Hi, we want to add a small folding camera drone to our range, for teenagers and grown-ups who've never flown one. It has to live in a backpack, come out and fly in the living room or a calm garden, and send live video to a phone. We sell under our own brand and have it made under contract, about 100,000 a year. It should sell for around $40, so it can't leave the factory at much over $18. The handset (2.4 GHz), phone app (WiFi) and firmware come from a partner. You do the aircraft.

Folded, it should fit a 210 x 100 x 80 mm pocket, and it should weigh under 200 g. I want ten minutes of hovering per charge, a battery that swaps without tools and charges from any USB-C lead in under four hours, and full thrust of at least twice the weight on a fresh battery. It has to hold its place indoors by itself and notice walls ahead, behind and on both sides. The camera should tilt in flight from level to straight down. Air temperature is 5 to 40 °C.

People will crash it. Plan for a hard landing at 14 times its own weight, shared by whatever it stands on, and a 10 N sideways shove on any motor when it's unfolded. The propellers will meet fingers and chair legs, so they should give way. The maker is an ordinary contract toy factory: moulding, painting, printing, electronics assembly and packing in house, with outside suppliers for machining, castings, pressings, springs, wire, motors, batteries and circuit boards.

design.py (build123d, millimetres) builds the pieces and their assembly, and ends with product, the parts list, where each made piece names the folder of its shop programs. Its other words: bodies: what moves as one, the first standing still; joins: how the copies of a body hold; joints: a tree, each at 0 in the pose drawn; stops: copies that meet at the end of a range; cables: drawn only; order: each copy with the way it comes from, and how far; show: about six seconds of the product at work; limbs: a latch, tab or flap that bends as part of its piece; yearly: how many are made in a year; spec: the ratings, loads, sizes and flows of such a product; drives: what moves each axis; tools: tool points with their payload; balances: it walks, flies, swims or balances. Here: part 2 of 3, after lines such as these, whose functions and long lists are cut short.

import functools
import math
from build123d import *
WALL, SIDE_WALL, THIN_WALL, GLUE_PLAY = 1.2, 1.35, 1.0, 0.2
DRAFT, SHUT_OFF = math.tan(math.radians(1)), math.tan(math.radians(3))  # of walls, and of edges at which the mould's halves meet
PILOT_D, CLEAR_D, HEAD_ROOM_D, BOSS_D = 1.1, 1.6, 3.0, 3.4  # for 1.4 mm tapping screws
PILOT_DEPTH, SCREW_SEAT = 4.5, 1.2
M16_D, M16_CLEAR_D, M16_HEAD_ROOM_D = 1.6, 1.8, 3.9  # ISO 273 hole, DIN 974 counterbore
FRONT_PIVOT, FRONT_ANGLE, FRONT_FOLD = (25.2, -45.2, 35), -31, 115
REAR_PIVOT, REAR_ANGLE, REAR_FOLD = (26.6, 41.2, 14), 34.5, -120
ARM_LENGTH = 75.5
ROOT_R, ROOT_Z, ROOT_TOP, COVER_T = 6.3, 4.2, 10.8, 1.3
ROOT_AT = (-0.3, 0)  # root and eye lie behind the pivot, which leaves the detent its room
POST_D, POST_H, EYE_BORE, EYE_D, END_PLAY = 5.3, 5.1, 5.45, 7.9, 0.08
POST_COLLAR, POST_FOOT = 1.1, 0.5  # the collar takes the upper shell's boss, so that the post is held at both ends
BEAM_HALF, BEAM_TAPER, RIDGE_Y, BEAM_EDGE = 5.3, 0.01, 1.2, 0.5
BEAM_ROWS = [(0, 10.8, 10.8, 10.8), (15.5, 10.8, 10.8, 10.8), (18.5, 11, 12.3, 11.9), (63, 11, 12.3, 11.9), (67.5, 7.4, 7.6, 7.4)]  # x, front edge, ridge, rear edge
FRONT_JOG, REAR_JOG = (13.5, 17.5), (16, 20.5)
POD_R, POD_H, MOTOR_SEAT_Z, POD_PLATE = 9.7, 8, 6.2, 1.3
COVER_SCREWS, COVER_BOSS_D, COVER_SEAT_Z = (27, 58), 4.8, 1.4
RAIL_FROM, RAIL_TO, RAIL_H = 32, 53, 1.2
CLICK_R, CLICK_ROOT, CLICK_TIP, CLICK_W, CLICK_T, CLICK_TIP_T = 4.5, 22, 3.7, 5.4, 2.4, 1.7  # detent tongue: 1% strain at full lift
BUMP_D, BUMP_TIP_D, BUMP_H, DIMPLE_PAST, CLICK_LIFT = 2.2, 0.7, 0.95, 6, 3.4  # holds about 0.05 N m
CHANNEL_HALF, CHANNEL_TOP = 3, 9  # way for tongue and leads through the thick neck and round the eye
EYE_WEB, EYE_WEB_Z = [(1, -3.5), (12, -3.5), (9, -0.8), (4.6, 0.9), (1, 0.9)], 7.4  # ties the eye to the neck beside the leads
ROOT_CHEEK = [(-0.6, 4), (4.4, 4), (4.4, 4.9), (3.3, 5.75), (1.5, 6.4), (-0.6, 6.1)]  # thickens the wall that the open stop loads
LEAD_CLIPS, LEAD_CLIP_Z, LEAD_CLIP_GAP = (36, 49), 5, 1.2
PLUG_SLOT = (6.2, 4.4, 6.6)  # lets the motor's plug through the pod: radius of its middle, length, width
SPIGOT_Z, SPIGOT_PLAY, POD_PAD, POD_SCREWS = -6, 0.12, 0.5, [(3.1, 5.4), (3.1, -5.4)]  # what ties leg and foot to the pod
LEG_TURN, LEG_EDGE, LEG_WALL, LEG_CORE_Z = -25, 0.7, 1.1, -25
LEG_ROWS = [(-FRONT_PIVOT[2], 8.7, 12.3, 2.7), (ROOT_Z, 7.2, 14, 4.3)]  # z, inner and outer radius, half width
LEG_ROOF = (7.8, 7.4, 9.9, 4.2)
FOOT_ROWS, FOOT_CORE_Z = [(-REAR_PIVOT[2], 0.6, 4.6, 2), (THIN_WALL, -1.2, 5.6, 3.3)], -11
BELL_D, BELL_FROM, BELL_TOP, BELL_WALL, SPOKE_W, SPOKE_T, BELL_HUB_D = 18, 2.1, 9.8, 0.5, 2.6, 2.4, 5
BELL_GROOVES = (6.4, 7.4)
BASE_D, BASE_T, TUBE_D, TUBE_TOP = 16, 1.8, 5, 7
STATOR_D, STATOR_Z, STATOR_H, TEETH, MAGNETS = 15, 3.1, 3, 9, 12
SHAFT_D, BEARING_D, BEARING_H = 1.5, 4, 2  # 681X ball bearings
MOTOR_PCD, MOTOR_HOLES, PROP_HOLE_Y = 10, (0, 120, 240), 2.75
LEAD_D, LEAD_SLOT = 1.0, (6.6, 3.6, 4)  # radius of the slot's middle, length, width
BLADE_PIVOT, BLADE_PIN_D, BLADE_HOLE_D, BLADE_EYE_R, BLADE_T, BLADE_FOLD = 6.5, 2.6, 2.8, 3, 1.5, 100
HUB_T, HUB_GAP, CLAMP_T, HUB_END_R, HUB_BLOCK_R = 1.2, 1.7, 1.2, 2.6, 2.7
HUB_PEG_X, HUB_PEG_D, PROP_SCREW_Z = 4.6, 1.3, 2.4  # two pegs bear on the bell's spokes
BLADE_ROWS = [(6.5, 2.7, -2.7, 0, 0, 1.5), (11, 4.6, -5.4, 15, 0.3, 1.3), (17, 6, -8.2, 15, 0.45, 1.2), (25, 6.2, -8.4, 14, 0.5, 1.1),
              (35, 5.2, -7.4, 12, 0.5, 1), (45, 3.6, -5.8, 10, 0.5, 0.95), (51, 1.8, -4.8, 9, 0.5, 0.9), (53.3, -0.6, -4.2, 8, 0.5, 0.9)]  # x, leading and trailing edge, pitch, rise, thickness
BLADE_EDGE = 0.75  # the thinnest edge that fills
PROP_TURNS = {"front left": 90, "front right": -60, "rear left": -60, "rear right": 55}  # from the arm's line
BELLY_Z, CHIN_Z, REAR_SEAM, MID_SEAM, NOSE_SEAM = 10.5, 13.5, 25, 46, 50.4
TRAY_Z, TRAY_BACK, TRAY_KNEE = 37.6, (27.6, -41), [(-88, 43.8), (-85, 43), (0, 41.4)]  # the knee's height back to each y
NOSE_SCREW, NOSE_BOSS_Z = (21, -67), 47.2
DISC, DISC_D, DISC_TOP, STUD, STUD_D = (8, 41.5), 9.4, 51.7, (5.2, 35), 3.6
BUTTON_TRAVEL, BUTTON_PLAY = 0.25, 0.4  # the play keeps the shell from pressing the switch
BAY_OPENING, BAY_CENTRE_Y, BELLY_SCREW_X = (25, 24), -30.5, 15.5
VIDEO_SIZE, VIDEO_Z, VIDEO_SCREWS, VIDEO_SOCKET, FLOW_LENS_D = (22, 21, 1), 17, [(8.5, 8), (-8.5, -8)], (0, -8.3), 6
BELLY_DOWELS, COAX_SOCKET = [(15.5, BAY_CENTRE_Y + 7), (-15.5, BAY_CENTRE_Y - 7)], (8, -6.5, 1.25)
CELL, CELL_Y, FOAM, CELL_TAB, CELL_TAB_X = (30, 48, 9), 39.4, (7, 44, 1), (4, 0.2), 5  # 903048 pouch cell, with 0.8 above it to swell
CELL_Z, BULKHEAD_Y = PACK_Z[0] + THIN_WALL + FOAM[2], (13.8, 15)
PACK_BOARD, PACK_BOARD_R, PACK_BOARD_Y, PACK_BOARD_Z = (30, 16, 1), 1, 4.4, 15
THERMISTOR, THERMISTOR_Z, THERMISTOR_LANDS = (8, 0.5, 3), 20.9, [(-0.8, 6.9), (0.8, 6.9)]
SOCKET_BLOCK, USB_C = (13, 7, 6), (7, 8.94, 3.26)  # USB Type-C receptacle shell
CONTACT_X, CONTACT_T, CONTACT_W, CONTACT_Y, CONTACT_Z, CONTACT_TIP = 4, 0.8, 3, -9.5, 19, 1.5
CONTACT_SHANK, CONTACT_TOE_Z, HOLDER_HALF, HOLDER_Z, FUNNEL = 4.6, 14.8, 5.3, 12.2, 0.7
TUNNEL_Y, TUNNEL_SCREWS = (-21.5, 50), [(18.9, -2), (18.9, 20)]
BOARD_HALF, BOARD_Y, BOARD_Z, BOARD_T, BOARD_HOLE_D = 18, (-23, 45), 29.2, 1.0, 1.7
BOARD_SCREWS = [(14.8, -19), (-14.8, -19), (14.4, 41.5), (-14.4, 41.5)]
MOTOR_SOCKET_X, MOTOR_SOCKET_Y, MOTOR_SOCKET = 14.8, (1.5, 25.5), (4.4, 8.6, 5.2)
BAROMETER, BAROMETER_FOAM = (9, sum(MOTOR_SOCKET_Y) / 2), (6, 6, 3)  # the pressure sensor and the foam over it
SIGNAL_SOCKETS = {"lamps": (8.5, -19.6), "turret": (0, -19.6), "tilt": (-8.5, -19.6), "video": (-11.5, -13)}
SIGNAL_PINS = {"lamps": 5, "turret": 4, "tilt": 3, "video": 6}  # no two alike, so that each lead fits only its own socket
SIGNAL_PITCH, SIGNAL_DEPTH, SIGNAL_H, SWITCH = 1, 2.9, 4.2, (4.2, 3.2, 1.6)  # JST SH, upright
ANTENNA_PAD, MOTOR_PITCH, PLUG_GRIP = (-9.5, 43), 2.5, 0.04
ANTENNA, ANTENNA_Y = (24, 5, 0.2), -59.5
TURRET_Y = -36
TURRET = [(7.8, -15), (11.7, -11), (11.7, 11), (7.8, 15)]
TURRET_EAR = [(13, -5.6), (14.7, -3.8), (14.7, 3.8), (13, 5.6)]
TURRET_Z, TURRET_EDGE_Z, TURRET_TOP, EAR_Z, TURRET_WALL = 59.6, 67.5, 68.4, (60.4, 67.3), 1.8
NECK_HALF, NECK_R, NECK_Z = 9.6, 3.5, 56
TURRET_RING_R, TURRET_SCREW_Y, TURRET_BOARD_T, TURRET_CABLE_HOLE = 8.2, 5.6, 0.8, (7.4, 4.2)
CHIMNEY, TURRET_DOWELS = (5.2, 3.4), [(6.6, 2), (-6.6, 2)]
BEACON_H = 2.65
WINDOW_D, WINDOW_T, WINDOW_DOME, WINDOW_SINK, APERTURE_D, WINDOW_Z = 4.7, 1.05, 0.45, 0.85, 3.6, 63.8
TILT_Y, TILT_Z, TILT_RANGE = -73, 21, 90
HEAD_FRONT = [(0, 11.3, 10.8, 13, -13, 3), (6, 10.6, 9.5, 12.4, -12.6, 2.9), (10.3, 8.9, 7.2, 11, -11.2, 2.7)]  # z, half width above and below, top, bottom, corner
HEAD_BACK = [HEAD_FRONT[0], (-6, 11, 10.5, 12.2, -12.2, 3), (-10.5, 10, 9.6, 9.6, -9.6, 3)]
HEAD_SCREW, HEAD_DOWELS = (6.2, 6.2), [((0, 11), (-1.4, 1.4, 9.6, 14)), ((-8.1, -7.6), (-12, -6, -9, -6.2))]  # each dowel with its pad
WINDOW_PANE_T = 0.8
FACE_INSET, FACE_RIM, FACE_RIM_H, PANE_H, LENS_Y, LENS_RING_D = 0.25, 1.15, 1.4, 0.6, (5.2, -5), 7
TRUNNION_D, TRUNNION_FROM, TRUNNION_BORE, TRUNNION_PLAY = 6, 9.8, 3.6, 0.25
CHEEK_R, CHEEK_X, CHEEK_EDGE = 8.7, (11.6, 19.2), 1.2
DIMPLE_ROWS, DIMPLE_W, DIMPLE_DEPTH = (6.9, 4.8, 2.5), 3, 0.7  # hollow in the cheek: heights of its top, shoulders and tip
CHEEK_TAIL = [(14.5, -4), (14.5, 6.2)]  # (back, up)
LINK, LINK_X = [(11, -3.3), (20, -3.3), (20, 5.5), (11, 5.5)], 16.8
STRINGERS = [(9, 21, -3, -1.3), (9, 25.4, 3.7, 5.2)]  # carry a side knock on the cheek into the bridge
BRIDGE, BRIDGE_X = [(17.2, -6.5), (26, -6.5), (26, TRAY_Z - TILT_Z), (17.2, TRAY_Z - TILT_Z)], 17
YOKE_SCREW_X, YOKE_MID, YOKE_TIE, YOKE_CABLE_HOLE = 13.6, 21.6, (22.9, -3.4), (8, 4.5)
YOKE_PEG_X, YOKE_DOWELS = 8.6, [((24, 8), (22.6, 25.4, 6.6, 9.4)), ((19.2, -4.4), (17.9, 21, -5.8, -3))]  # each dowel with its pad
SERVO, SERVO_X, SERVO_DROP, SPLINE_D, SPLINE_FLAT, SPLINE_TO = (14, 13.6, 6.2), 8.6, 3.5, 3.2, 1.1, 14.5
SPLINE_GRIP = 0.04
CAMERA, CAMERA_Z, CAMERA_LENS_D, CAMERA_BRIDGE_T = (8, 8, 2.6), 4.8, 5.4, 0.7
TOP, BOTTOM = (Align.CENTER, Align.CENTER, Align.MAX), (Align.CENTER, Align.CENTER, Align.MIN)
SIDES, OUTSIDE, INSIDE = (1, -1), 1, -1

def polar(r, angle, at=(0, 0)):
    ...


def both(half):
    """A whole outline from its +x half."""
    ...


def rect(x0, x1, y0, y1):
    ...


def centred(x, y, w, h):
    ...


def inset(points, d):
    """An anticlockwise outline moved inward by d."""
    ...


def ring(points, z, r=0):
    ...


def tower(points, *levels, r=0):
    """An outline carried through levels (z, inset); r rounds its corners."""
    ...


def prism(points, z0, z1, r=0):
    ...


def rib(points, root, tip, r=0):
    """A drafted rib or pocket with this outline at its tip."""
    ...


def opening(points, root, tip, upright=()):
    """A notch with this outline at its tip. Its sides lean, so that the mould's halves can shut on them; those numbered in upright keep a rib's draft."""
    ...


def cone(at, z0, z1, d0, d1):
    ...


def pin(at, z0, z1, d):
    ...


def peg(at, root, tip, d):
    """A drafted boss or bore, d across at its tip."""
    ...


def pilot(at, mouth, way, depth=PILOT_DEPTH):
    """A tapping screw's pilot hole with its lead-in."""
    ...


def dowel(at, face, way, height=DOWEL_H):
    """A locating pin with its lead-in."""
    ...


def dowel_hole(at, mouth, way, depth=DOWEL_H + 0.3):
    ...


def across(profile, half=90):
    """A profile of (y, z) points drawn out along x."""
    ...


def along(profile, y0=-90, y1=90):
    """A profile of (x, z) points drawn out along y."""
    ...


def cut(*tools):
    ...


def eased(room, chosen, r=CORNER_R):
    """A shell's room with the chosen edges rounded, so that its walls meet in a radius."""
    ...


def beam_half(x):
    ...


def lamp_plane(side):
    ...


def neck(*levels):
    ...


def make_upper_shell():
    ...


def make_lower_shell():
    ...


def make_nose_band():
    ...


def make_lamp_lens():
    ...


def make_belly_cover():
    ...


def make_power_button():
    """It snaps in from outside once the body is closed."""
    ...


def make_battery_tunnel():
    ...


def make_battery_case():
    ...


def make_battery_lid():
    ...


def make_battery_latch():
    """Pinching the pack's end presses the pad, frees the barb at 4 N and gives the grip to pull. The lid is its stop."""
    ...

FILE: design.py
def make_cell():
    with BuildPart() as cell:
        Box(*CELL, align=BOTTOM)
        fillet(cell.edges().filter_by(Axis.Y), 1.5)
    return cell.part


def make_cell_pad():
    with BuildPart() as pad:
        Box(*FOAM, align=BOTTOM)
    return pad.part


def make_thermistor():
    with BuildPart() as film:
        Box(*THERMISTOR, align=(Align.CENTER, Align.MAX, Align.CENTER))
    return film.part


def make_cell_tab():
    face, middle, top = CELL_Y - CELL[1] / 2, CELL_Z + CELL[2] / 2, PACK_BOARD_Z + PACK_BOARD[2]
    (w, t), bend, tip = CELL_TAB, BULKHEAD_Y[0] - 0.8, PACK_BOARD_Y + 5.1
    with BuildPart() as tab:
        add(across([(face, middle + t), (bend, middle + t), (bend, top + t), (tip, top + t), (tip, top), (bend + t, top), (bend + t, middle), (face, middle)], w / 2))
    return tab.part


def make_battery_board():
    with BuildPart() as board:
        with BuildSketch():
            RectangleRounded(*PACK_BOARD[:2], PACK_BOARD_R)
        extrude(amount=PACK_BOARD[2])
    return board.part


def make_blade_socket():
    with BuildPart() as block:
        Box(*SOCKET_BLOCK, align=BOTTOM)
        with Locations(*[(side * CONTACT_X, -SOCKET_BLOCK[1] / 2, CONTACT_Z - PACK_BOARD_Z - PACK_BOARD[2]) for side in SIDES]):
            Box(CONTACT_T, 2 * SOCKET_BLOCK[1] - 2, CONTACT_W + 0.6, mode=Mode.SUBTRACT)
        for side in SIDES:  # funnels
            mouth = Plane.XZ.offset(SOCKET_BLOCK[1] / 2)
            cut(mouth * tower(centred(side * CONTACT_X, CONTACT_Z - PACK_BOARD_Z - PACK_BOARD[2], CONTACT_T, CONTACT_W + 0.6), (0, -FUNNEL), (-2 * FUNNEL, 0)))
    return block.part


def make_charging_socket():
    length, width, height = USB_C
    with BuildPart() as shell:
        for depth, size, mode in ((length, (width, height), Mode.ADD), (6.2, (8.34, 2.56), Mode.SUBTRACT)):  # USB Type-C opening
            with BuildSketch(Plane.YZ):
                with Locations((0, height / 2)):
                    SlotOverall(*size)
            extrude(amount=-depth, mode=mode)
        with Locations((-3.7, 0, height / 2)):
            Box(5, 6.69, 0.7)  # USB Type-C tongue
    return shell.part


def contact_outline():
    """Battery blade, as (y, z, corner radius): a toe for the holder, a tongue for the pack, a shoulder under the board and a solder tail."""
    h, s, y, z, top = CONTACT_W / 2, CONTACT_SHANK / 2, CONTACT_Y, CONTACT_Z, BOARD_Z + BOARD_T + 1
    return [(y - s, CONTACT_TOE_Z, 1), (y + s, CONTACT_TOE_Z, 1), (y + s, z - h, 0.4), (CONTACT_TIP, z - h, 1), (CONTACT_TIP, z + h, 1), (y + s, z + h, 0.8), (y + s, BOARD_Z, 0),
            (y + h, BOARD_Z, 0), (y + h, top, 0.5), (y - h, top, 0.5), (y - h, BOARD_Z, 0), (y - s, BOARD_Z, 0)]


def make_battery_contact():
    with BuildPart() as blade:
        with BuildSketch() as outline:
            Polygon(*[(y, z) for y, z, _ in contact_outline()], align=None)
            for y, z, r in contact_outline():
                if r:
                    fillet(outline.vertices().sort_by_distance((y, z, 0))[0], r)
        extrude(amount=CONTACT_T)
    return blade.part


# ---------------------------------------------------------------- boards and plugs
BOARD_CORNER_R, BLADE_SLOT = 2.5, (CONTACT_T + 0.3, CONTACT_W + 0.9)


def make_main_board():
    with BuildPart() as board:
        with BuildSketch():
            with Locations((0, sum(BOARD_Y) / 2)):
                RectangleRounded(2 * BOARD_HALF, BOARD_Y[1] - BOARD_Y[0], BOARD_CORNER_R)
            with Locations(*BOARD_SCREWS):
                Circle(BOARD_HOLE_D / 2, mode=Mode.SUBTRACT)
            with Locations(*[(side * CONTACT_X, CONTACT_Y) for side in SIDES]):
                SlotOverall(BLADE_SLOT[1], BLADE_SLOT[0], rotation=90, mode=Mode.SUBTRACT)
        extrude(amount=BOARD_T)
    return board.part


def make_barometer_foam():
    """Open-cell foam, stuck down at its rim: it keeps sunlight and the rotors' draught off the barometer's port."""
    with BuildPart() as foam:
        Box(*BAROMETER_FOAM, align=BOTTOM)
    return foam.part


def socket(size):
    """A keyed wire-to-board header."""
    w, l, h = size
    with BuildPart() as header:
        Box(w, l, h, align=BOTTOM)
        with Locations((0, 0, 1)):
            Box(w - 1, l - 1, h, align=BOTTOM, mode=Mode.SUBTRACT)
        with Locations((w / 2 - 0.7, l / 2 - 0.7, 1)):
            Box(0.4, 0.4, h - 1, align=BOTTOM)
    return header.part


def plug(size):
    w, l, h = size
    with BuildPart() as housing:
        with Locations((0, 0, 1)):
            Box(w - 1 + PLUG_GRIP, l - 1, h - 1, align=BOTTOM)
        with Locations((w / 2 - 0.7, l / 2 - 0.7, 1)):
            Box(0.5, 0.5, h - 1, align=BOTTOM, mode=Mode.SUBTRACT)
        with Locations((0, 0, h)):
            Box(w - 0.4, l, 1, align=BOTTOM)
    return housing.part


def make_motor_socket():
    return socket(MOTOR_SOCKET)


def make_motor_plug():
    return plug(MOTOR_SOCKET)


def signal_size(use):
    return (SIGNAL_PINS[use] + 2) * SIGNAL_PITCH, SIGNAL_DEPTH, SIGNAL_H


def make_signal_socket():
    return socket(signal_size("turret"))


def make_signal_plug():
    return plug(signal_size("turret"))


def make_lamp_socket():
    return socket(signal_size("lamps"))


def make_lamp_plug():
    return plug(signal_size("lamps"))


def make_servo_socket():
    return socket(signal_size("tilt"))


def make_servo_plug():
    return plug(signal_size("tilt"))


def make_video_socket():
    return socket(signal_size("video"))


def make_video_plug():
    return plug(signal_size("video"))


def make_switch_base():
    with BuildPart() as base:
        Box(*SWITCH, align=BOTTOM)
        with Locations((0, 0, 0.6)):
            Cylinder(1.05, 2, align=BOTTOM, mode=Mode.SUBTRACT)
    return base.part


def make_switch_plunger():
    with BuildPart() as plunger:
        add(pin((0, 0), 0.6 + BUTTON_TRAVEL, SWITCH[2] + 0.9, 2))
    return plunger.part


def make_antenna():
    with BuildPart() as foil:
        Box(*ANTENNA, align=BOTTOM)
    return foil.part


def make_video_module():
    with BuildPart() as module:
        Box(*VIDEO_SIZE, align=BOTTOM)
        with Locations((0, 0, VIDEO_SIZE[2])):
            Box(12, 12, 1.6, align=BOTTOM)  # radio shield
        Box(8, 8, 2.5, align=TOP)
        Cylinder(FLOW_LENS_D / 2, VIDEO_Z - BELLY_Z - 0.4, align=TOP)
        add(Pos(*VIDEO_SOCKET, VIDEO_SIZE[2]) * make_signal_socket())  # USB, for the front camera
        add(pin(COAX_SOCKET[:2], VIDEO_SIZE[2], VIDEO_SIZE[2] + COAX_SOCKET[2], 2))  # U.FL socket of the antenna
        with Locations(*VIDEO_SCREWS):
            Hole(BOARD_HOLE_D / 2)
    return module.part


# ---------------------------------------------------------------- arms
POD = (ARM_LENGTH, 0)


def beam(d=0):
    def section(x, front, ridge, rear):
        w = lambda z: beam_half(x) - d - (z - COVER_T) * DRAFT
        e = BEAM_EDGE
        front, ridge, rear = front - d, ridge - d, rear - d
        points = [(-w(-1), -1), (w(-1), -1), (w(rear - e), rear - e), (w(rear) - e, rear), (RIDGE_Y, ridge), (e - w(front), front), (-w(front - e), front - e)]
        return Wire.make_polygon([(x, y, z) for y, z in points])
    rows = BEAM_ROWS[:-2] + [(x - 0.5 * d, *rest) for x, *rest in BEAM_ROWS[-2:-1]] + [(x - 1.2 * d, *rest) for x, *rest in BEAM_ROWS[-1:]]
    return Solid.make_loft([section(*row) for row in rows], ruled=True)


def root_room(d):
    return cone(ROOT_AT, -1, ROOT_TOP - d, 2 * (ROOT_R - d + 0.1), 2 * (ROOT_R - d - 0.1))


def arm_room(d):
    """Root, beam and pod, d inside their skin."""
    pod_top = MOTOR_SEAT_Z - POD_PLATE * d / THIN_WALL
    return beam(d * WALL / THIN_WALL).fuse(root_room(d), cone(POD, -1, pod_top, 2 * (POD_R - d + 0.04), 2 * (POD_R - d - 0.08)),
                                           rib(rect(ARM_LENGTH - 12, ARM_LENGTH - 6, d - 4.3, 4.3 - d), -1, pod_top))


def under_arm(jog):
    """All that lies under the face on which the cover meets the arm."""
    return along([(-40, -60), (130, -60), (130, COVER_T), (jog[1], COVER_T), (jog[0], ROOT_Z + COVER_T), (-40, ROOT_Z + COVER_T)])


def lead_exit():
    """It flares outward, so that the leads meet no sharp edge as the arm folds."""
    half = [(0.8 - EYE_D / 2, 3), (1.3 - ROOT_R, 3), (-ROOT_R - 2, 6.3)]
    return Pos(*ROOT_AT) * opening([*half, *[(x, -y) for x, y in reversed(half)]], 0, CHANNEL_TOP)


def plug_slot():
    return rib(centred(ARM_LENGTH - PLUG_SLOT[0], 0, *PLUG_SLOT[1:]), POD_H + 0.5, MOTOR_SEAT_Z - POD_PLATE - 0.2, 0.5)


def stalk(rows, turn=0, d=0):
    """A leg or foot through rows of (z, inner and outer radius, half width)."""
    e = LEG_EDGE
    outline = lambda a, b, w: [(a + d, d - w), (b - d - e, d - w), (b - d, d - w + e), (b - d, w - d - e), (b - d - e, w - d), (a + d, w - d)]
    return Pos(*POD) * Rot(0, 0, turn) * Solid.make_loft([ring(outline(*sizes), z) for z, *sizes in rows], ruled=True)


def stalk_core(rows, z, turn=0, wall=LEG_WALL):
    a, b = rows
    return stalk([tuple(u + (v - u) * (h - a[0]) / (b[0] - a[0]) for u, v in zip(a, b)) for h in (z, b[0] + 1)], turn, wall)


@functools.cache
def arm(front):
    lead_side = -1 if front else 1
    with BuildPart() as shell:
        add(beam())
        add([cone(ROOT_AT, 0, ROOT_TOP - BEAM_EDGE, 2 * ROOT_R + 0.18, 2 * ROOT_R - 0.18), cone(ROOT_AT, ROOT_TOP - BEAM_EDGE, ROOT_TOP, 2 * ROOT_R - 0.18, 2 * ROOT_R - 1.1)])
        add(cone(POD, 0, POD_H, 2 * POD_R + 0.04, 2 * POD_R - 0.24))
        if front:
            add(stalk([LEG_ROWS[1], LEG_ROOF], LEG_TURN))
        add(rib([(x, lead_side * y) for x, y in ROOT_CHEEK[::lead_side]], ROOT_Z, ROOT_TOP - BEAM_EDGE - 0.1))
        cut(cone(POD, POD_H, POD_H + 6, BELL_D + 1, BELL_D + 1.3))  # room for the bell
        cut(arm_room(THIN_WALL), lead_exit())
        lane = root_room(THIN_WALL) & prism(rect(-1, 7, *sorted((0, 7 * lead_side))), -1, 14)  # the leads pass the eye on this side, in a lane 1.4 wide
        channel = rib(rect(EYE_D / 2 - 1.6, CLICK_ROOT + 1, -CHANNEL_HALF, CHANNEL_HALF), -1, CHANNEL_TOP)
        add((beam(0.4) & prism(rect(0, CLICK_ROOT, -7, 7), 0, 14)) - channel - lane)  # thick walls of the neck
        add(root_room(THIN_WALL / 2) & prism(rect(0, 7, *sorted((-3.3 * lead_side, -7 * lead_side))), 0, 14))
        add([peg(ROOT_AT, ROOT_TOP - 0.5, ROOT_Z, EYE_D - 0.1), pin(ROOT_AT, CHANNEL_TOP, ROOT_TOP - 0.5, 2 * ROOT_R - THIN_WALL)])  # pivot eye under a thick roof
        add(rib([(x, lead_side * y) for x, y in EYE_WEB[::lead_side]], ROOT_TOP - 0.5, EYE_WEB_Z))
        for x in LEAD_CLIPS:  # they keep the leads against the wall while the cover goes on
            y = beam_half(x) - WALL - 0.1 - LEAD_CLIP_GAP
            add(rib(rect(x - 0.55, x + 0.55, *sorted((lead_side * y, lead_side * (y - 2)))), ROOT_TOP + 0.6, LEAD_CLIP_Z))
        for x in COVER_SCREWS:
            add(peg((x, 0), ROOT_TOP + 0.6, COVER_SEAT_Z + SCREW_SEAT, BOSS_D - 0.3))
        cut(under_arm(FRONT_JOG if front else REAR_JOG))
        if front:  # a spigot in the leg takes its side loads
            slot = Pos(*POD) * Rot(0, 0, LEG_TURN) * rib(rect(0, 11.1, -1.3, 1.3), SPIGOT_Z - 1, ROOT_Z - 1)
            add(stalk_core(LEG_ROWS, SPIGOT_Z, LEG_TURN, LEG_WALL + SPIGOT_PLAY) - slot)
        else:  # two screws tie the foot to the pod
            for x, y in POD_SCREWS:
                at, foot = (ARM_LENGTH + x, y), COVER_SEAT_Z + SCREW_SEAT
                add([peg(at, MOTOR_SEAT_Z - 0.5, foot, BOSS_D - 0.3), peg((ARM_LENGTH + 1.2 * x, 1.2 * y), MOTOR_SEAT_Z - 0.5, foot, BOSS_D - 0.3)])
                cut(*pilot(at, foot, 1, MOTOR_SEAT_Z - foot))
        rim = ROOT_Z + COVER_T
        cut(cone((0, 0), rim, ROOT_TOP, EYE_BORE + 0.1, EYE_BORE), cone((0, 0), rim, rim + 0.3, EYE_BORE + 0.6, EYE_BORE))
        for x in COVER_SCREWS:
            cut(*pilot((x, 0), COVER_SEAT_Z + SCREW_SEAT, 1))
        # motor seat
        cut(peg(POD, POD_H, MOTOR_SEAT_Z, BASE_D + 0.15), pin(POD, 3, POD_H, 5))
        cut(*[pin(polar(MOTOR_PCD / 2, a, POD), 3, POD_H, M16_CLEAR_D) for a in MOTOR_HOLES])
        cut(plug_slot())
    return shell.part


@functools.cache
def arm_cover(front):
    jog, t, rim = FRONT_JOG if front else REAR_JOG, COVER_T, ROOT_Z + COVER_T

    def section(x, top, thick):
        w = beam_half(x) - (top - t) * DRAFT
        return Wire.make_polygon([(x, y, top - h) for y, h in ((-w, 0), (-w, thick - 0.35), (0.35 - w, thick), (w - 0.35, thick), (w, thick - 0.35), (w, 0))])
    with BuildPart() as cover:
        add(Solid.make_loft([section(0, rim, t), section(jog[0] - 0.5, rim, t), section(jog[0], rim, 1.8),
                             section(jog[1] - 0.7, t + (rim - t) * 0.7 / (jog[1] - jog[0]), 1.7), section(jog[1], t, t), section(ARM_LENGTH - 7, t, t)], ruled=True))
        add([peg(ROOT_AT, rim, ROOT_Z, 2 * ROOT_R), cone(POD, 0, 0.45, 2 * POD_R - 0.8, 2 * POD_R), pin(POD, 0.45, t, 2 * POD_R)])
        if front:
            add(stalk(LEG_ROWS, LEG_TURN) - cone(POD, t, POD_H, 2 * POD_R + 0.1, 2 * POD_R + 0.3))
            cut(stalk_core(LEG_ROWS, LEG_CORE_Z, LEG_TURN))
        else:
            add([stalk(FOOT_ROWS), pin(POD, t, t + POD_PAD, 2 * (POD_R - THIN_WALL - 0.15))])
            for x, y in POD_SCREWS:
                at = (ARM_LENGTH + x, y)
                add(peg(at, t, COVER_SEAT_Z + SCREW_SEAT, COVER_BOSS_D - 0.3))
                cut(pin(at, 0, COVER_SEAT_Z, HEAD_ROOM_D), pin(at, 0, POD_H, CLEAR_D))
            cut(stalk_core(FOOT_ROWS, FOOT_CORE_Z))
        # detent tongue with its bump
        h, end = CLICK_W / 2, COVER_SCREWS[0] - 1.6
        add(along([(CLICK_TIP, ROOT_Z + 0.5), (jog[0], ROOT_Z + 0.5), (jog[1], 0.5), (end, 0.5), (end, CLICK_T), (jog[1] + 1, CLICK_T), (jog[0] + 1, ROOT_Z + CLICK_T - 0.2),
                   (CLICK_TIP, ROOT_Z + CLICK_TIP_T)], -h, h))
        add(cone((CLICK_R, 0), ROOT_Z, ROOT_Z - BUMP_H, BUMP_D, BUMP_TIP_D))
        cut(pin((0, 0), 0, POD_H, POST_D + 2 * POST_FOOT + 0.3),
            prism([(0, -h - 1), (CLICK_ROOT, -h - 1), (CLICK_ROOT, -h), (CLICK_TIP, -h), (CLICK_TIP, h), (CLICK_ROOT, h), (CLICK_ROOT, h + 1), (0, h + 1)], -1, POD_H))
        # locating rails and screw seats
        edge = lambda x: beam_half(x) - WALL - 0.1
        for side in SIDES:
            add(prism([(x, side * y) for x, y in ((RAIL_FROM, edge(RAIL_FROM) - 0.9), (RAIL_TO, edge(RAIL_TO) - 0.9), (RAIL_TO, edge(RAIL_TO)), (RAIL_FROM, edge(RAIL_FROM)))], t, t + RAIL_H))
        for x in COVER_SCREWS:
            add(peg((x, 0), t, COVER_SEAT_Z + SCREW_SEAT, COVER_BOSS_D))
            cut(pin((x, 0), 0, COVER_SEAT_Z, HEAD_ROOM_D), pin((x, 0), 0, POD_H, CLEAR_D))
    return cover.part


def other_hand(shape, plane=Plane.XZ):
    with BuildPart() as piece:
        add(shape)
        mirror(about=plane, mode=Mode.REPLACE)
    return piece.part


def make_front_arm_left():
    return arm(True)


def make_front_arm_right():
    return other_hand(arm(True))


def make_rear_arm_left():
    return arm(False)


def make_rear_arm_right():
    return other_hand(arm(False))


def make_leg_cover_left():
    return arm_cover(True)


def make_leg_cover_right():
    return other_hand(arm_cover(True))


def make_foot_cover():
    return arm_cover(False)


# ---------------------------------------------------------------- motor
def make_motor_base():
    with BuildPart() as base:
        Cylinder(BASE_D / 2, BASE_T, align=BOTTOM)
        Cylinder(TUBE_D / 2, TUBE_TOP, align=BOTTOM)
        Hole(BEARING_D / 2 - 0.4)
        cut(pin((0, 0), 0, BEARING_H, BEARING_D), pin((0, 0), TUBE_TOP - BEARING_H, TUBE_TOP, BEARING_D))
        with Locations(*[polar(MOTOR_PCD / 2, a) for a in MOTOR_HOLES]):
            Hole(M16_D / 2)
        with Locations((-LEAD_SLOT[0], 0)):
            Box(*LEAD_SLOT[1:], 2 * BASE_T, mode=Mode.SUBTRACT)
    return base.part


def make_motor_stator():
    with BuildPart() as stator:
        with BuildSketch(Plane.XY.offset(STATOR_Z)):
            Circle(STATOR_D / 2)
            Circle(STATOR_D / 2 - 0.6, mode=Mode.SUBTRACT)
            with PolarLocations(STATOR_D / 2, TEETH, 180 / TEETH):
                Rectangle(2, 1.2, mode=Mode.SUBTRACT)
            with PolarLocations(5, TEETH):
                Rectangle(4.2, 1.2)
            Circle(TUBE_D / 2 + 0.9)
            Circle(TUBE_D / 2, mode=Mode.SUBTRACT)
        extrude(amount=STATOR_H)
    return stator.part


def make_motor_winding():
    with BuildPart() as winding:
        for k in range(TEETH):
            plane = Plane.YZ.rotated((0, 0, k * 360 / TEETH))
            add(plane * Solid.make_loft([ring(centred(0, STATOR_Z + STATOR_H / 2, w, STATOR_H + 2), r, 0.9) for r, w in ((3.5, 2.3), (6.6, 3.9))], ruled=True))
        add(pin((0, 0), STATOR_Z - 0.9, STATOR_Z - 0.2, 7.6) - pin((0, 0), 0, TUBE_TOP, TUBE_D + 0.8))  # the phases' links
        add(make_motor_stator(), mode=Mode.SUBTRACT)
    return winding.part


def make_motor_bearing():
    with BuildPart() as bearing:
        Cylinder(BEARING_D / 2, BEARING_H, align=BOTTOM)
        Hole(SHAFT_D / 2 + 0.01)
    return bearing.part


def make_motor_bell():
    r = BELL_D / 2
    with BuildPart() as bell:
        with BuildSketch(Plane.XZ):
            Polygon((r - BELL_WALL, BELL_FROM), (r, BELL_FROM), (r, BELL_TOP - 0.4), (r - 0.4, BELL_TOP), (r - 1.3, BELL_TOP), (r - 1.3, BELL_TOP - 1), (r - BELL_WALL, BELL_TOP - 1.6), align=None)
        revolve(axis=Axis.Z)
        spoke = along([(0, BELL_TOP), (0, BELL_TOP - SPOKE_T), (4, BELL_TOP - SPOKE_T), (r - 1, BELL_TOP - 0.9), (r - 1, BELL_TOP)], -SPOKE_W / 2, SPOKE_W / 2)
        add([Rot(0, 0, a) * spoke for a in (0, 90, 180, 270)])
        add([pin((0, 0), BELL_TOP - SPOKE_T, BELL_TOP, BELL_HUB_D), pin((0, 0), TUBE_TOP + 0.05, BELL_TOP, 2.4), pin((0, 0), -1.2, BELL_TOP + HUB_T - 0.1, SHAFT_D)])
        cut(*[pin((0, 0), z, z + 0.3, BELL_D + 1) - pin((0, 0), z, z + 0.3, BELL_D - 0.25) for z in BELL_GROOVES])
        cut(*[pin((0, side * PROP_HOLE_Y), BELL_TOP - SPOKE_T, BELL_TOP, M16_D) for side in SIDES])
        cut(pin((0, 0), -0.4, -0.05, 2) - pin((0, 0), -1, 0, 1.2))  # clip groove
    return bell.part


def make_motor_magnets():
    r = BELL_D / 2 - BELL_WALL
    with BuildPart() as magnets:
        with BuildSketch(Plane.XY.offset(STATOR_Z - 0.3)):
            Circle(r)
            Circle(STATOR_D / 2 + 0.2, mode=Mode.SUBTRACT)
            with PolarLocations(STATOR_D / 2, MAGNETS):
                Rectangle(1.6, 0.5, mode=Mode.SUBTRACT)
        extrude(amount=STATOR_H + 0.6)
    return magnets.part


def make_motor_clip():
    with BuildPart() as clip:
        add(pin((0, 0), -0.37, -0.07, 3) - pin((0, 0), -1, 0, 1.2))
        with Locations((1.5, 0)):
            Box(3, 0.9, 2, mode=Mode.SUBTRACT)
    return clip.part


# ---------------------------------------------------------------- propeller
def hub_plate(z0, z1):
    a, b = BLADE_PIVOT + HUB_END_R * 2.2, PROP_HOLE_Y + HUB_BLOCK_R * 1.3
    return prism([(a - 3.1, -1.9), (a - 3.1, 1.9), (0, b), (3.1 - a, 1.9), (3.1 - a, -1.9), (0, -b)], z0, z1, 2.4)


def make_prop_hub():
    """It lies on the bell, centred by the shaft, and the blades drop onto its pins."""
    top = HUB_T + HUB_GAP + CLAMP_T
    with BuildPart() as hub:
        add(hub_plate(0, HUB_T))
        for side in SIDES:
            at, key = (side * BLADE_PIVOT, 0), (side * HUB_PEG_X, (SPOKE_W + HUB_PEG_D) / 2 + 0.06)
            add([pin(at, HUB_T, top - 0.4, BLADE_PIN_D), cone(at, top - 0.4, top - 0.1, BLADE_PIN_D, BLADE_PIN_D - 0.6)])
            add([pin(key, 0, -0.6, HUB_PEG_D), cone(key, -0.6, -0.9, HUB_PEG_D, HUB_PEG_D - 0.4)])
            cut(pin((0, side * PROP_HOLE_Y), 0, HUB_T, M16_CLEAR_D))
        cut(pin((0, 0), 0, HUB_T, SHAFT_D + 0.16))
    return hub.part


def make_prop_clamp():
    """Its block stands on the hub, so that the screws leave the blades free."""
    under, top = HUB_T + HUB_GAP, HUB_T + HUB_GAP + CLAMP_T
    with BuildPart() as clamp:
        add(hub_plate(under, top))
        with BuildSketch(Plane.XY.offset(HUB_T)):
            SlotCenterToCenter(2 * PROP_HOLE_Y, 2 * HUB_BLOCK_R, rotation=90)
        extrude(amount=HUB_GAP)
        for side in SIDES:
            at = (0, side * PROP_HOLE_Y)
            cut(pin((side * BLADE_PIVOT, 0), under, top, BLADE_HOLE_D), pin(at, PROP_SCREW_Z, top, M16_HEAD_ROOM_D), pin(at, 0, top, M16_CLEAR_D))
    return clamp.part


def blade_chord(row):
    """Leading edge, middle and trailing edge of a section's camber line."""
    x, lead, trail, pitch, rise, _ = row
    z = lambda y: rise + (y - (lead + trail) / 2) * math.tan(math.radians(pitch))
    camber = 0.03 * (lead - trail) * bool(pitch)
    return Vector(x, lead, z(lead) - camber / 2), Vector(x, (lead + trail) / 2, rise + camber / 2), Vector(x, trail, z(trail) - camber / 2)


@functools.cache
def blade():
    """Turns anticlockwise from above. The origin is on its pivot, in the middle of the root."""
    def section(row):
        lead, middle, trail = blade_chord(row)
        t = row[5] / 2
        up = lambda p, h: p + Vector(0, 0, h)
        e, f = max(0.62 * t, BLADE_EDGE / 2), BLADE_EDGE / 2
        return Wire([Edge.make_three_point_arc(up(lead, e), up(middle, t), up(trail, f)), Edge.make_line(up(trail, f), up(trail, -f)),
                     Edge.make_spline([up(trail, -f), up(middle, -t), up(lead, -e)], parameters=[0, 1, 2]), Edge.make_line(up(lead, -e), up(lead, e))])
    x, half = BLADE_ROWS[0][:2]
    with BuildPart() as piece:
        add(Solid.make_loft([section(row) for row in BLADE_ROWS]))
        add([pin((0, 0), -BLADE_T / 2, BLADE_T / 2, 2 * BLADE_EYE_R), prism(rect(0, x, -half - 0.05, half + 0.05), -BLADE_T / 2, BLADE_T / 2)])
        Hole(BLADE_HOLE_D / 2)
    return piece.part


def make_blade_a():
    return blade()


def make_blade_b():
    return other_hand(blade())


# ---------------------------------------------------------------- turret
SHELF_Z = EAR_Z[0] + WALL


def turret_room(d):
    return tower(both(TURRET), (TURRET_Z - 1, d), (TURRET_EDGE_Z - 0.5 * d, d + 0.15)).fuse(tower(both(TURRET_EAR), (TURRET_Z - 1, d), (EAR_Z[1] - 0.8 * d, d + 0.15)))


def window_planes():
    """Front, left, back, right and top of the turret, each looking out."""
    x, y = TURRET_EAR[1][0] - 0.1, TURRET[3][1] - 0.1
    return [Plane((u * x, v * y, WINDOW_Z), x_dir=(0, 0, 1), z_dir=(u, v, 0)) for u, v in ((0, -1), (1, 0), (0, 1), (-1, 0))] + [Plane.XY.offset(TURRET_TOP)]


def window_seat(plane):
    return [plane * pin((0, 0), -WINDOW_SINK, 1, WINDOW_D + GLUE_PLAY), plane * pin((0, 0), -2.4, 0, APERTURE_D)]

def make_turret_cap():
    with BuildPart() as cap:
        add(tower(both(TURRET), (TURRET_Z, 0), (TURRET_EDGE_Z - 0.3, 0.15), (TURRET_EDGE_Z, 0.45)))
        add(Solid.make_loft([ring(inset(both(TURRET), 0.45), TURRET_EDGE_Z), ring([(0.78 * x, 0.64 * y) for x, y in both(TURRET)], TURRET_TOP)], ruled=True))
        add(tower(both(TURRET_EAR), (EAR_Z[0], 0), (EAR_Z[1] - 0.3, 0.12), (EAR_Z[1], 0.4)))
        with Locations((0, 0, TURRET_TOP - 0.1)):
            Torus(TURRET_RING_R, 0.4)
        cut(turret_room(TURRET_WALL))
        # a chimney from the board to the roof shuts the emitter off from the four receivers
        add(rib(centred(0, 0, *[v + 2.1 for v in CHIMNEY]), TURRET_EDGE_Z - 0.5, SHELF_Z + TURRET_BOARD_T))
        cut(rib(centred(0, 0, *[v - 0.1 for v in CHIMNEY]), SHELF_Z + TURRET_BOARD_T, TURRET_EDGE_Z - 0.8))
        for plane in window_planes():
            cut(*window_seat(plane))
        for side in SIDES:  # bosses, with shoulders that hold the board down
            at = (0, side * TURRET_SCREW_Y)
            add([peg(at, TURRET_EDGE_Z - 0.5, NECK_Z + WALL, BOSS_D - 0.3), rib(centred(*at, 5.6, THIN_WALL), TURRET_EDGE_Z - 0.5, SHELF_Z + TURRET_BOARD_T)])
            cut(*pilot(at, NECK_Z + WALL, 1))
    return cap.part


def make_turret_base():
    d = TURRET_WALL + 0.2
    with BuildPart() as base:
        add(neck((NECK_Z, 0.1), (EAR_Z[0], 0)))
        add([prism(inset(both(outline), d), EAR_Z[0], SHELF_Z) for outline in (TURRET, TURRET_EAR)])
        cut(neck((NECK_Z + WALL, WALL + 0.1), (SHELF_Z, WALL)))
        cut(prism(rect(-10, 10, TURRET[3][1] - d - 0.4, 20), EAR_Z[0], SHELF_Z))  # room for the gate's vestige inside the cap
        cut(*[pin((0, side * TURRET_SCREW_Y), NECK_Z, SHELF_Z, CLEAR_D) for side in SIDES], prism(centred(0, 0, *TURRET_CABLE_HOLE), NECK_Z, SHELF_Z, 1))
        for at in TURRET_DOWELS:
            add(dowel(at, NECK_Z, -1))
    return base.part


TURRET_BOARD, TURRET_BOARD_HOLE_D = both([(6.9, -12.8), (9.5, -10.1), (9.5, -3.9), (10, -3.4), (11.9, -3.4), (12.4, -2.9),
                                          (12.4, 2.9), (11.9, 3.4), (10, 3.4), (9.5, 3.9), (9.5, 10.1), (6.9, 12.8)]), BOSS_D


def make_turret_board():
    with BuildPart() as board:
        add(prism(TURRET_BOARD, 0, TURRET_BOARD_T))
        with Locations((0, TURRET_SCREW_Y), (0, -TURRET_SCREW_Y)):
            Hole(TURRET_BOARD_HOLE_D / 2)
    return board.part


def make_window():
    """Its dome gathers the echo onto a receiver."""
    r, top = WINDOW_D / 2, WINDOW_T + WINDOW_DOME
    with BuildPart() as window:
        with BuildSketch(Plane.XZ):
            with BuildLine():
                Polyline((0.3, top), (0, top), (0, 0), (r, 0), (r, WINDOW_T), (r - 0.6, WINDOW_T))
                RadiusArc((r - 0.6, WINDOW_T), (0.3, top), -4.2)
            make_face()
        revolve(axis=Axis.Z)
    return window.part


def make_beacon_lens():
    """The 90 degree hollow cone turns the emitter's beam level by total reflection, all round and over the cap's top."""
    r, mouth = WINDOW_D / 2, APERTURE_D / 2 - 0.1
    with BuildPart() as lens:
        with BuildSketch(Plane.XZ):
            Polygon((0, 0), (r, 0), (r, BEACON_H), (mouth, BEACON_H), (0.1, BEACON_H - mouth + 0.1), (0, BEACON_H - mouth + 0.1), align=None)
        revolve(axis=Axis.Z)
    return lens.part


# ---------------------------------------------------------------- camera
FACE_Z = HEAD_FRONT[-1][0]
LENS_TOP = FACE_Z + PANE_H + 0.4


def head_outline(row):
    _, upper, lower, top, bottom, c = row
    return both([(lower - c, bottom), (lower, bottom + c), (upper, top - c), (upper - c, top)])


def head_half(rows, d=0):
    way = math.copysign(1, rows[-1][0])
    return Solid.make_loft([ring(inset(head_outline(row), d), row[0] - way * d * (row is rows[-1]), max(1.4 - 0.7 * d, 0.5)) for row in rows])


def panes():
    """The two fields of the face, above and below the bezel's bar."""
    half = inset(head_outline(HEAD_FRONT[-1]), FACE_INSET + FACE_RIM)[:4]
    (x0, y0), (x1, y1) = half[1:3]
    on_side = lambda y: (x0 + (x1 - x0) * (y - y0) / (y1 - y0), y)
    middle = sum(LENS_Y) / 2
    return both([on_side(middle + FACE_RIM / 2), *half[2:]]), both([*half[:2], on_side(middle - FACE_RIM / 2)])


def trunnion_way():
    return Plane.YZ * pin((0, 0), -20, 20, TRUNNION_D + TRUNNION_PLAY)


def head_shell(rows):
    """Half of the head, with the cradle that holds the servo."""
    way = math.copysign(1, rows[-1][0])
    with BuildPart() as half:
        add(head_half(rows))
        cut(eased(head_half(rows, WALL), lambda edge: way * (edge @ 0.5).Z > abs(rows[-1][0]) - 2 * WALL), trunnion_way())
        for x in (SERVO_X - 2.6, SERVO_X - SERVO[0] + 2.6):
            add(rib(centred(x, -SERVO_DROP - 1, 1.1, 15), rows[-1][0] - way * 0.6, way * 0.6) & head_half(rows, 0.5))
        cut(rib(centred(SERVO_X - SERVO[0] / 2, -SERVO_DROP, SERVO[0] + 1, SERVO[1] + 0.05), 0, way * SERVO[2] / 2))
        for x0, x1 in ((SERVO_X - SERVO[0] - 1.2, SERVO_X - SERVO[0] - 0.08), (SERVO_X + 0.08, SERVO_X + 2)):  # end stops
            add(rib(rect(x0, x1, -13, -6), rows[-1][0] - way * 0.6, way * 0.6) & head_half(rows, 0.5))
        for at, pad in HEAD_DOWELS:
            add(rib(rect(*pad), rows[-1][0] - way * 0.6, 0) & head_half(rows, 0.45))
            if way > 0:
                add(dowel(at, 0, -1))
            else:
                cut(dowel_hole(at, 0, -1))
    return half.part


def make_head_front():
    with BuildPart() as head:
        add(head_shell(HEAD_FRONT))
        for side in SIDES:
            at = (side * HEAD_SCREW[0], HEAD_SCREW[1])
            add(peg(at, FACE_Z - 0.6, 0, BOSS_D - 0.3) & head_half(HEAD_FRONT, 0.4))
            cut(*pilot(at, 0, 1))
        add([tower(pane, (FACE_Z - 0.2, 0.1), (FACE_Z + PANE_H, 0.2), r=0.6) for pane in panes()])
        add(peg((0, LENS_Y[0]), FACE_Z - 0.6, CAMERA_Z + CAMERA[2], CAMERA_LENS_D + 2.2))  # seat of the camera
        cut(rib(centred(0, LENS_Y[0], CAMERA[0] + 0.3, CAMERA[1] + 0.3), 0, CAMERA_Z + CAMERA[2]), peg((0, LENS_Y[0]), CAMERA_Z, FACE_Z - 0.8, CAMERA_LENS_D + GLUE_PLAY))
        for y in LENS_Y:
            add(cone((0, y), FACE_Z + PANE_H, LENS_TOP, LENS_RING_D + 0.3, LENS_RING_D))
            cut(pin((0, y), LENS_TOP - WINDOW_SINK, LENS_TOP, WINDOW_D + GLUE_PLAY))
        cut(pin((0, LENS_Y[0]), CAMERA_Z, LENS_TOP, APERTURE_D))  # only the upper window has a camera behind it
        cut(cone((0, LENS_Y[1]), LENS_TOP - WINDOW_SINK, LENS_TOP - WINDOW_SINK - 0.4, APERTURE_D, 1.6))  # the lower one imitates a lens
    return head.part


def make_head_back():
    back = HEAD_BACK[-1][0]
    with BuildPart() as head:
        add(head_shell(HEAD_BACK))
        for side in SIDES:
            at = (side * HEAD_SCREW[0], HEAD_SCREW[1])
            add(peg(at, back, 0, COVER_BOSS_D) & head_half(HEAD_BACK, 0.3))
            cut(peg(at, back - 1, -SCREW_SEAT, HEAD_ROOM_D), pin(at, back, 0, CLEAR_D))
    return head.part


def make_camera_face():
    """The bezel round the two fields of the face."""
    with BuildPart() as bezel:
        add(tower(inset(head_outline(HEAD_FRONT[-1]), FACE_INSET), (0, 0), (FACE_RIM_H, 0.02), r=1.2))
        cut(*[prism(pane, 0, FACE_RIM_H, 0.6) for pane in panes()])
    return bezel.part


def make_lens_window():
    """A flat pane, so that the camera keeps its focus."""
    with BuildPart() as pane:
        with BuildSketch():
            Circle(WINDOW_D / 2)
        extrude(amount=WINDOW_PANE_T)
    return pane.part


def make_camera_module():
    front = FACE_Z - CAMERA_Z - 1
    with BuildPart() as module:
        Box(*CAMERA, align=BOTTOM)
        Cylinder(CAMERA_LENS_D / 2, front, align=BOTTOM)
        cut(cone((0, 0), front, front - 0.4, 2.6, 1.4))
        Box(5, 5, CAMERA_BRIDGE_T, align=TOP)  # USB bridge, which compresses the video
    return module.part


def make_servo_case():
    with BuildPart() as case:
        with Locations((SERVO_X - SERVO[0] / 2, -SERVO_DROP)):
            Box(*SERVO)
        cut(Plane.YZ * pin((0, 0), SERVO_X - 3, SERVO_X, SPLINE_D + 0.06))
    return case.part


def spline_end(z0, z1, play=0):
    return pin((0, 0), z0, z1, SPLINE_D + play) - prism(rect(-3, 3, SPLINE_FLAT + play / 2, 3), z0, z1)


def make_servo_output():
    with BuildPart() as output:
        add([pin((0, 0), SERVO_X - 2.95, TRUNNION_FROM - 0.2, SPLINE_D), spline_end(TRUNNION_FROM - 0.2, SPLINE_TO)])
    return output.part


def cheek_ring(d, z):
    r = CHEEK_R - d
    a, b = [(x - d, y - math.copysign(0.75 * d, y)) for x, y in CHEEK_TAIL]
    p, q = polar(r, 82), polar(r, -58)
    return Wire([Edge.make_three_point_arc((*p, z), (-r, 0, z), (*q, z)), *Wire.make_polygon([(*v, z) for v in (q, a, b, p)], close=False).edges()])


def yoke_body(d=0):
    """Cheek, link and half of the bridge: x back, y up, z out along the tilt axis."""
    inner, outer = CHEEK_X
    e = CHEEK_EDGE * (1 - 0.6 * d / WALL)
    cheek = Solid.make_loft([cheek_ring(d, inner - d), cheek_ring(d + 0.12, outer - d - e), cheek_ring(d + 0.12 + 0.3 * e, outer - d - 0.3 * e), cheek_ring(d + 0.12 + e, outer - d)], ruled=True)
    link = tower(LINK, (-1 if d else inner, d - 0.15 * bool(d)), (LINK_X - d, d + 0.1))
    bridge = tower(BRIDGE, (-d, d), (BRIDGE_X - d, d + 0.2), r=1.6)
    return cheek.fuse(link, bridge)


def yoke_screw_plane():
    return Plane((YOKE_MID, TRAY_Z - TILT_Z, YOKE_SCREW_X), x_dir=(1, 0, 0), z_dir=(0, 1, 0))


def yoke_cable_notch():
    return opening(centred(YOKE_MID, TRAY_Z - TILT_Z, YOKE_CABLE_HOLE[1], 4), -1, YOKE_CABLE_HOLE[0] / 2)


def yoke_side_holes():
    """In the bridge's top: the mounting screw's pilot, and the hole for the lower shell's pin."""
    return [yoke_screw_plane() * tool for tool in (*pilot((0, 0), 0, -1), dowel_hole((0, YOKE_SCREW_X - YOKE_PEG_X), 0, -1, WALL + 0.2))]


def cheek_dimple():
    """The shield-shaped hollow in the cheek's front."""
    (top, knee, tip), half, z = DIMPLE_ROWS, DIMPLE_W / 2, sum(CHEEK_X) / 2 - 0.3
    shield = [(tip, z - 0.3), (tip, z + 0.3), (knee, z + half), (top, z + half), (top, z - half), (knee, z - half)]
    return (across(shield, 30) & prism(rect(-30, -4, -10, 10), 0, 30)) - pin((0, 0), 0, 30, 2 * (CHEEK_R - DIMPLE_DEPTH))


def tie_well(driven, more=0):
    return peg(YOKE_TIE, BRIDGE_X + more, (SCREW_SEAT if driven else PILOT_DEPTH + WALL) - more / 2, HEAD_ROOM_D + more)


def yoke_half(driven):
    top, tie, (back, bottom) = TRAY_Z - TILT_Z, YOKE_TIE, BRIDGE[1]
    with BuildPart() as yoke:
        add(yoke_body())
        cut(yoke_body(WALL), yoke_cable_notch())
        add([rib(rect(*stringer), CHEEK_X[1], CHEEK_X[0]) & yoke_body(WALL / 3) for stringer in STRINGERS])
        backing = rib(rect(-9, -3, DIMPLE_ROWS[2] - 0.8, 9), CHEEK_X[1], CHEEK_X[0]) & yoke_body(WALL / 3)  # keeps the wall behind the hollow
        add(backing - peg((0, 0), CHEEK_X[0] - 1, CHEEK_X[1], 2 * (CHEEK_R - DIMPLE_DEPTH - WALL)))
        # trunnion, and the bosses of the mounting and tie screws
        add([peg((0, 0), CHEEK_X[1] - 0.6, TRUNNION_FROM + 0.3, TRUNNION_D - 0.05), cone((0, 0), TRUNNION_FROM + 0.3, TRUNNION_FROM, TRUNNION_D - 0.05, TRUNNION_D - 0.6)])
        add(rib(rect(YOKE_MID - 1.6, YOKE_MID + 1.6, top - 5.4, top - 0.6), BRIDGE_X - 0.6, YOKE_SCREW_X - 1.7))
        add(rib(rect(tie[0] - 2.5, back - 0.7, bottom + 0.7, tie[1] + 2.5), BRIDGE_X - 0.6, 0, 1.2))
        for at, pad in YOKE_DOWELS:
            add(rib(rect(*pad), BRIDGE_X - 0.6, 0))
            if driven:
                add(dowel(at, 0, -1))
            else:
                cut(dowel_hole(at, 0, 1))
        cut(tie_well(driven), *yoke_side_holes(), cheek_dimple())
        if driven:
            cut(spline_end(TRUNNION_FROM, SPLINE_TO + 0.5, -SPLINE_GRIP), cone((0, 0), TRUNNION_FROM, TRUNNION_FROM + 0.3, SPLINE_D + 0.6, SPLINE_D - 0.1), pin(tie, 0, 3, CLEAR_D))
        else:
            cut(peg((0, 0), TRUNNION_FROM, CHEEK_X[1] - WALL, TRUNNION_BORE), rib(rect(0, 4, -1.3, 1.3), TRUNNION_FROM, CHEEK_X[1] - WALL), *pilot(tie, 0, 1))
    return yoke.part


def make_yoke_left():
    return yoke_half(True)


def make_yoke_right():
    return other_hand(yoke_half(False), Plane.XY)


# ---------------------------------------------------------------- standard parts
def pan_screw(d, length, head_d, head_h, point):
    with BuildPart() as screw:
        with BuildSketch(Plane.XZ):
            Polygon((0, -length), (point[0] / 2, -length), (d / 2, point[1] - length), (d / 2, 0), (head_d / 2, 0), (head_d / 2, 0.5 * head_h), (0.33 * head_d, head_h), (0, head_h), align=None)
        revolve(axis=Axis.Z)
        with Locations((0, 0, head_h)):
            for turn in (0, 90):
                Box(0.55 * head_d, 0.3, head_h, rotation=(0, 0, turn), mode=Mode.SUBTRACT)
    return screw.part


def make_shell_screw():
    return pan_screw(1.4, 5, 2.7, 1.16, (0.3, 1.12))


def make_turret_screw():
    return pan_screw(1.4, 7, 2.7, 1.16, (0.3, 1.12))


def make_board_screw():
    return pan_screw(1.4, 4, 2.7, 1.16, (0.3, 1.12))


def make_motor_screw():
    return pan_screw(M16_D, 3, 3.2, 1.3, (1.2, 0.19))


def make_prop_screw():
    return pan_screw(M16_D, 4, 3.2, 1.3, (1.2, 0.19))


def make_led():
    with BuildPart() as led:
        Cylinder(1.9, 1, align=BOTTOM)
        Cylinder(1.5, 3.66, align=BOTTOM)
        with Locations((0, 0, 3.66)):
            Sphere(1.5)
        with Locations((1.25, 0), (-1.25, 0)):
            Box(0.5, 0.5, 4, align=TOP)
    return led.part


# ---------------------------------------------------------------- where things stand
ARMS = {"front left": (1, True), "front right": (-1, True), "rear left": (1, False), "rear right": (-1, False)}
CLOCKWISE = ("front right", "rear left")  # so each motor's reaction presses its arm against the open stop
BOARD_TOP, NOSE_FLOOR = BOARD_Z + BOARD_T, FRONT_PIVOT[2] + ROOT_Z - 0.05
HEAD = Plane.XZ.offset(-TILT_Y).location * Pos(0, TILT_Z)
YOKE = Pos(0, TILT_Y, TILT_Z) * Plane.YZ.location
TURRET_AT, UPWARD = Pos(0, TURRET_Y), Rot(180, 0, 0)


def arm_at(name):
    side, front = ARMS[name]
    (x, y, z), angle = (FRONT_PIVOT, FRONT_ANGLE) if front else (REAR_PIVOT, REAR_ANGLE)
    return Location((side * x, y, z), (0, 0, 90 - side * (90 - angle)))


def motor_at(name):
    return arm_at(name) * Pos(ARM_LENGTH, 0, MOTOR_SEAT_Z)


def rotor_at(name):
    return motor_at(name) * Rot(0, 0, PROP_TURNS[name])


def prop_at(name):
    return rotor_at(name) * Pos(0, 0, BELL_TOP)


def blades_at(name):
    return [prop_at(name) * Rot(0, 0, a) * Pos(BLADE_PIVOT, 0, HUB_T + HUB_GAP / 2) for a in (0, 180)]


def motor_socket_at(name):
    side, front = ARMS[name]
    return Location((side * MOTOR_SOCKET_X, MOTOR_SOCKET_Y[not front], BOARD_TOP), (0, 0, 90 - 90 * side))


def spot(place, *p):
    return [round(v, 3) for v in (place * Pos(*p)).position]


def heading(place, *v):
    return [round(a - b, 3) for a, b in zip((place * Pos(*v)).position, place.position)]


SIGNAL_AT = {use: Pos(*at, BOARD_TOP) for use, at in SIGNAL_SOCKETS.items()}
CAMERA_PLUG_AT = Pos(VIDEO_SOCKET[0], BAY_CENTRE_Y + VIDEO_SOCKET[1], VIDEO_Z + VIDEO_SIZE[2])
TURRET_SOCKET_AT = TURRET_AT * Pos(0, 0, SHELF_Z) * UPWARD
LED_AT = [lamp_plane(side).location * Pos(0, 0, -5) for side in SIDES]
SCREWS = {  # places of the 1.4 x 5 screws, by what they hold
    "cover": [arm_at(name) * Pos(x, 0, COVER_SEAT_Z) * UPWARD for name in ARMS for x in COVER_SCREWS],
    "shell": [Pos(side * x, y, z - SCREW_SEAT) * UPWARD for side in SIDES
              for x, y, z in ((*FRONT_PIVOT[:2], FRONT_PIVOT[2] + ROOT_Z + POST_H), (*REAR_PIVOT[:2], REAR_PIVOT[2] + ROOT_Z + POST_H), (*NOSE_SCREW, NOSE_BOSS_Z))],
    "tunnel": [Pos(side * x, y, REAR_SEAM + WALL) for side in SIDES for x, y in TUNNEL_SCREWS],
    "belly": [Pos(side * BELLY_SCREW_X, BAY_CENTRE_Y, CHIN_Z - SCREW_SEAT) * UPWARD for side in SIDES],
    "video": [Pos(x, BAY_CENTRE_Y + y, VIDEO_Z + VIDEO_SIZE[2]) for x, y in VIDEO_SCREWS],
    "yoke": [Pos(side * YOKE_SCREW_X, TILT_Y + YOKE_MID, NOSE_FLOOR) for side in SIDES],
    "tie": [YOKE * Pos(*YOKE_TIE, SCREW_SEAT)],
    "head": [HEAD * Pos(side * HEAD_SCREW[0], HEAD_SCREW[1], -SCREW_SEAT) * UPWARD for side in SIDES],
}

if __name__ == "__main__":
    base, stator, winding, bearing, bell, magnets, clip = make_motor_base(), make_motor_stator(), make_motor_winding(), make_motor_bearing(), make_motor_bell(), make_motor_magnets(), make_motor_clip()
    hub, clamp, blade_a, blade_b, window, foot = make_prop_hub(), make_prop_clamp(), make_blade_a(), make_blade_b(), make_window(), make_foot_cover()
    pane = make_lens_window()
    lens, led, contact, pad, tab = make_lamp_lens(), make_led(), make_battery_contact(), make_cell_pad(), make_cell_tab()
    motor_socket, motor_plug, signal_socket, signal_plug = make_motor_socket(), make_motor_plug(), make_signal_socket(), make_signal_plug()
    screw, turret_screw, board_screw, motor_screw, prop_screw = make_shell_screw(), make_turret_screw(), make_board_screw(), make_motor_screw(), make_prop_screw()
    assembly = Compound(children=[
        Location() * make_lower_shell(),  # Lower shell-1
        Location() * make_upper_shell(),  # Upper shell-1
        Location() * make_nose_band(),  # Nose band-1
        *[lamp_plane(side).location * lens for side in SIDES],  # Lamp lens
        *[at * led for at in LED_AT],  # Nose lamp
        Location() * make_belly_cover(),  # Belly cover-1
        Pos(0, BAY_CENTRE_Y, VIDEO_Z) * make_video_module(),  # Video module-1
        Pos(0, ANTENNA_Y, NOSE_FLOOR) * make_antenna(),  # WiFi antenna-1
        Location() * make_battery_tunnel(),  # Battery tunnel-1
        Pos(0, 0, BOARD_Z) * make_main_board(),  # Main board-1
        Pos(*BAROMETER, BOARD_TOP) * make_barometer_foam(),  # Barometer foam-1
        *[Plane.YZ.offset(side * CONTACT_X - CONTACT_T / 2).location * contact for side in SIDES],  # Battery contact
        *[motor_socket_at(name) * motor_socket for name in ARMS],  # Motor socket
        *[motor_socket_at(name) * motor_plug for name in ARMS],  # Motor plug
        *[at * signal_socket for at in (SIGNAL_AT["turret"], TURRET_SOCKET_AT)],  # Signal socket
        *[at * signal_plug for at in (SIGNAL_AT["turret"], TURRET_SOCKET_AT, CAMERA_PLUG_AT)],  # Signal plug
        SIGNAL_AT["lamps"] * make_lamp_socket(),  # Lamp socket-1
        SIGNAL_AT["lamps"] * make_lamp_plug(),  # Lamp plug-1
        SIGNAL_AT["tilt"] * make_servo_socket(),  # Servo socket-1
        SIGNAL_AT["tilt"] * make_servo_plug(),  # Servo plug-1
        SIGNAL_AT["video"] * make_video_socket(),  # Video socket-1
        SIGNAL_AT["video"] * make_video_plug(),  # Video plug-1
        Pos(*DISC, BOARD_TOP) * make_switch_base(),  # Power switch-1
        Pos(*DISC, BOARD_TOP) * make_switch_plunger(),  # Switch plunger-1
        Pos(*DISC) * make_power_button(),  # Power button-1
        Location() * make_battery_case(),  # Battery case-1
        Location() * make_battery_lid(),  # Battery lid-1
        Location() * make_battery_latch(),  # Battery latch-1
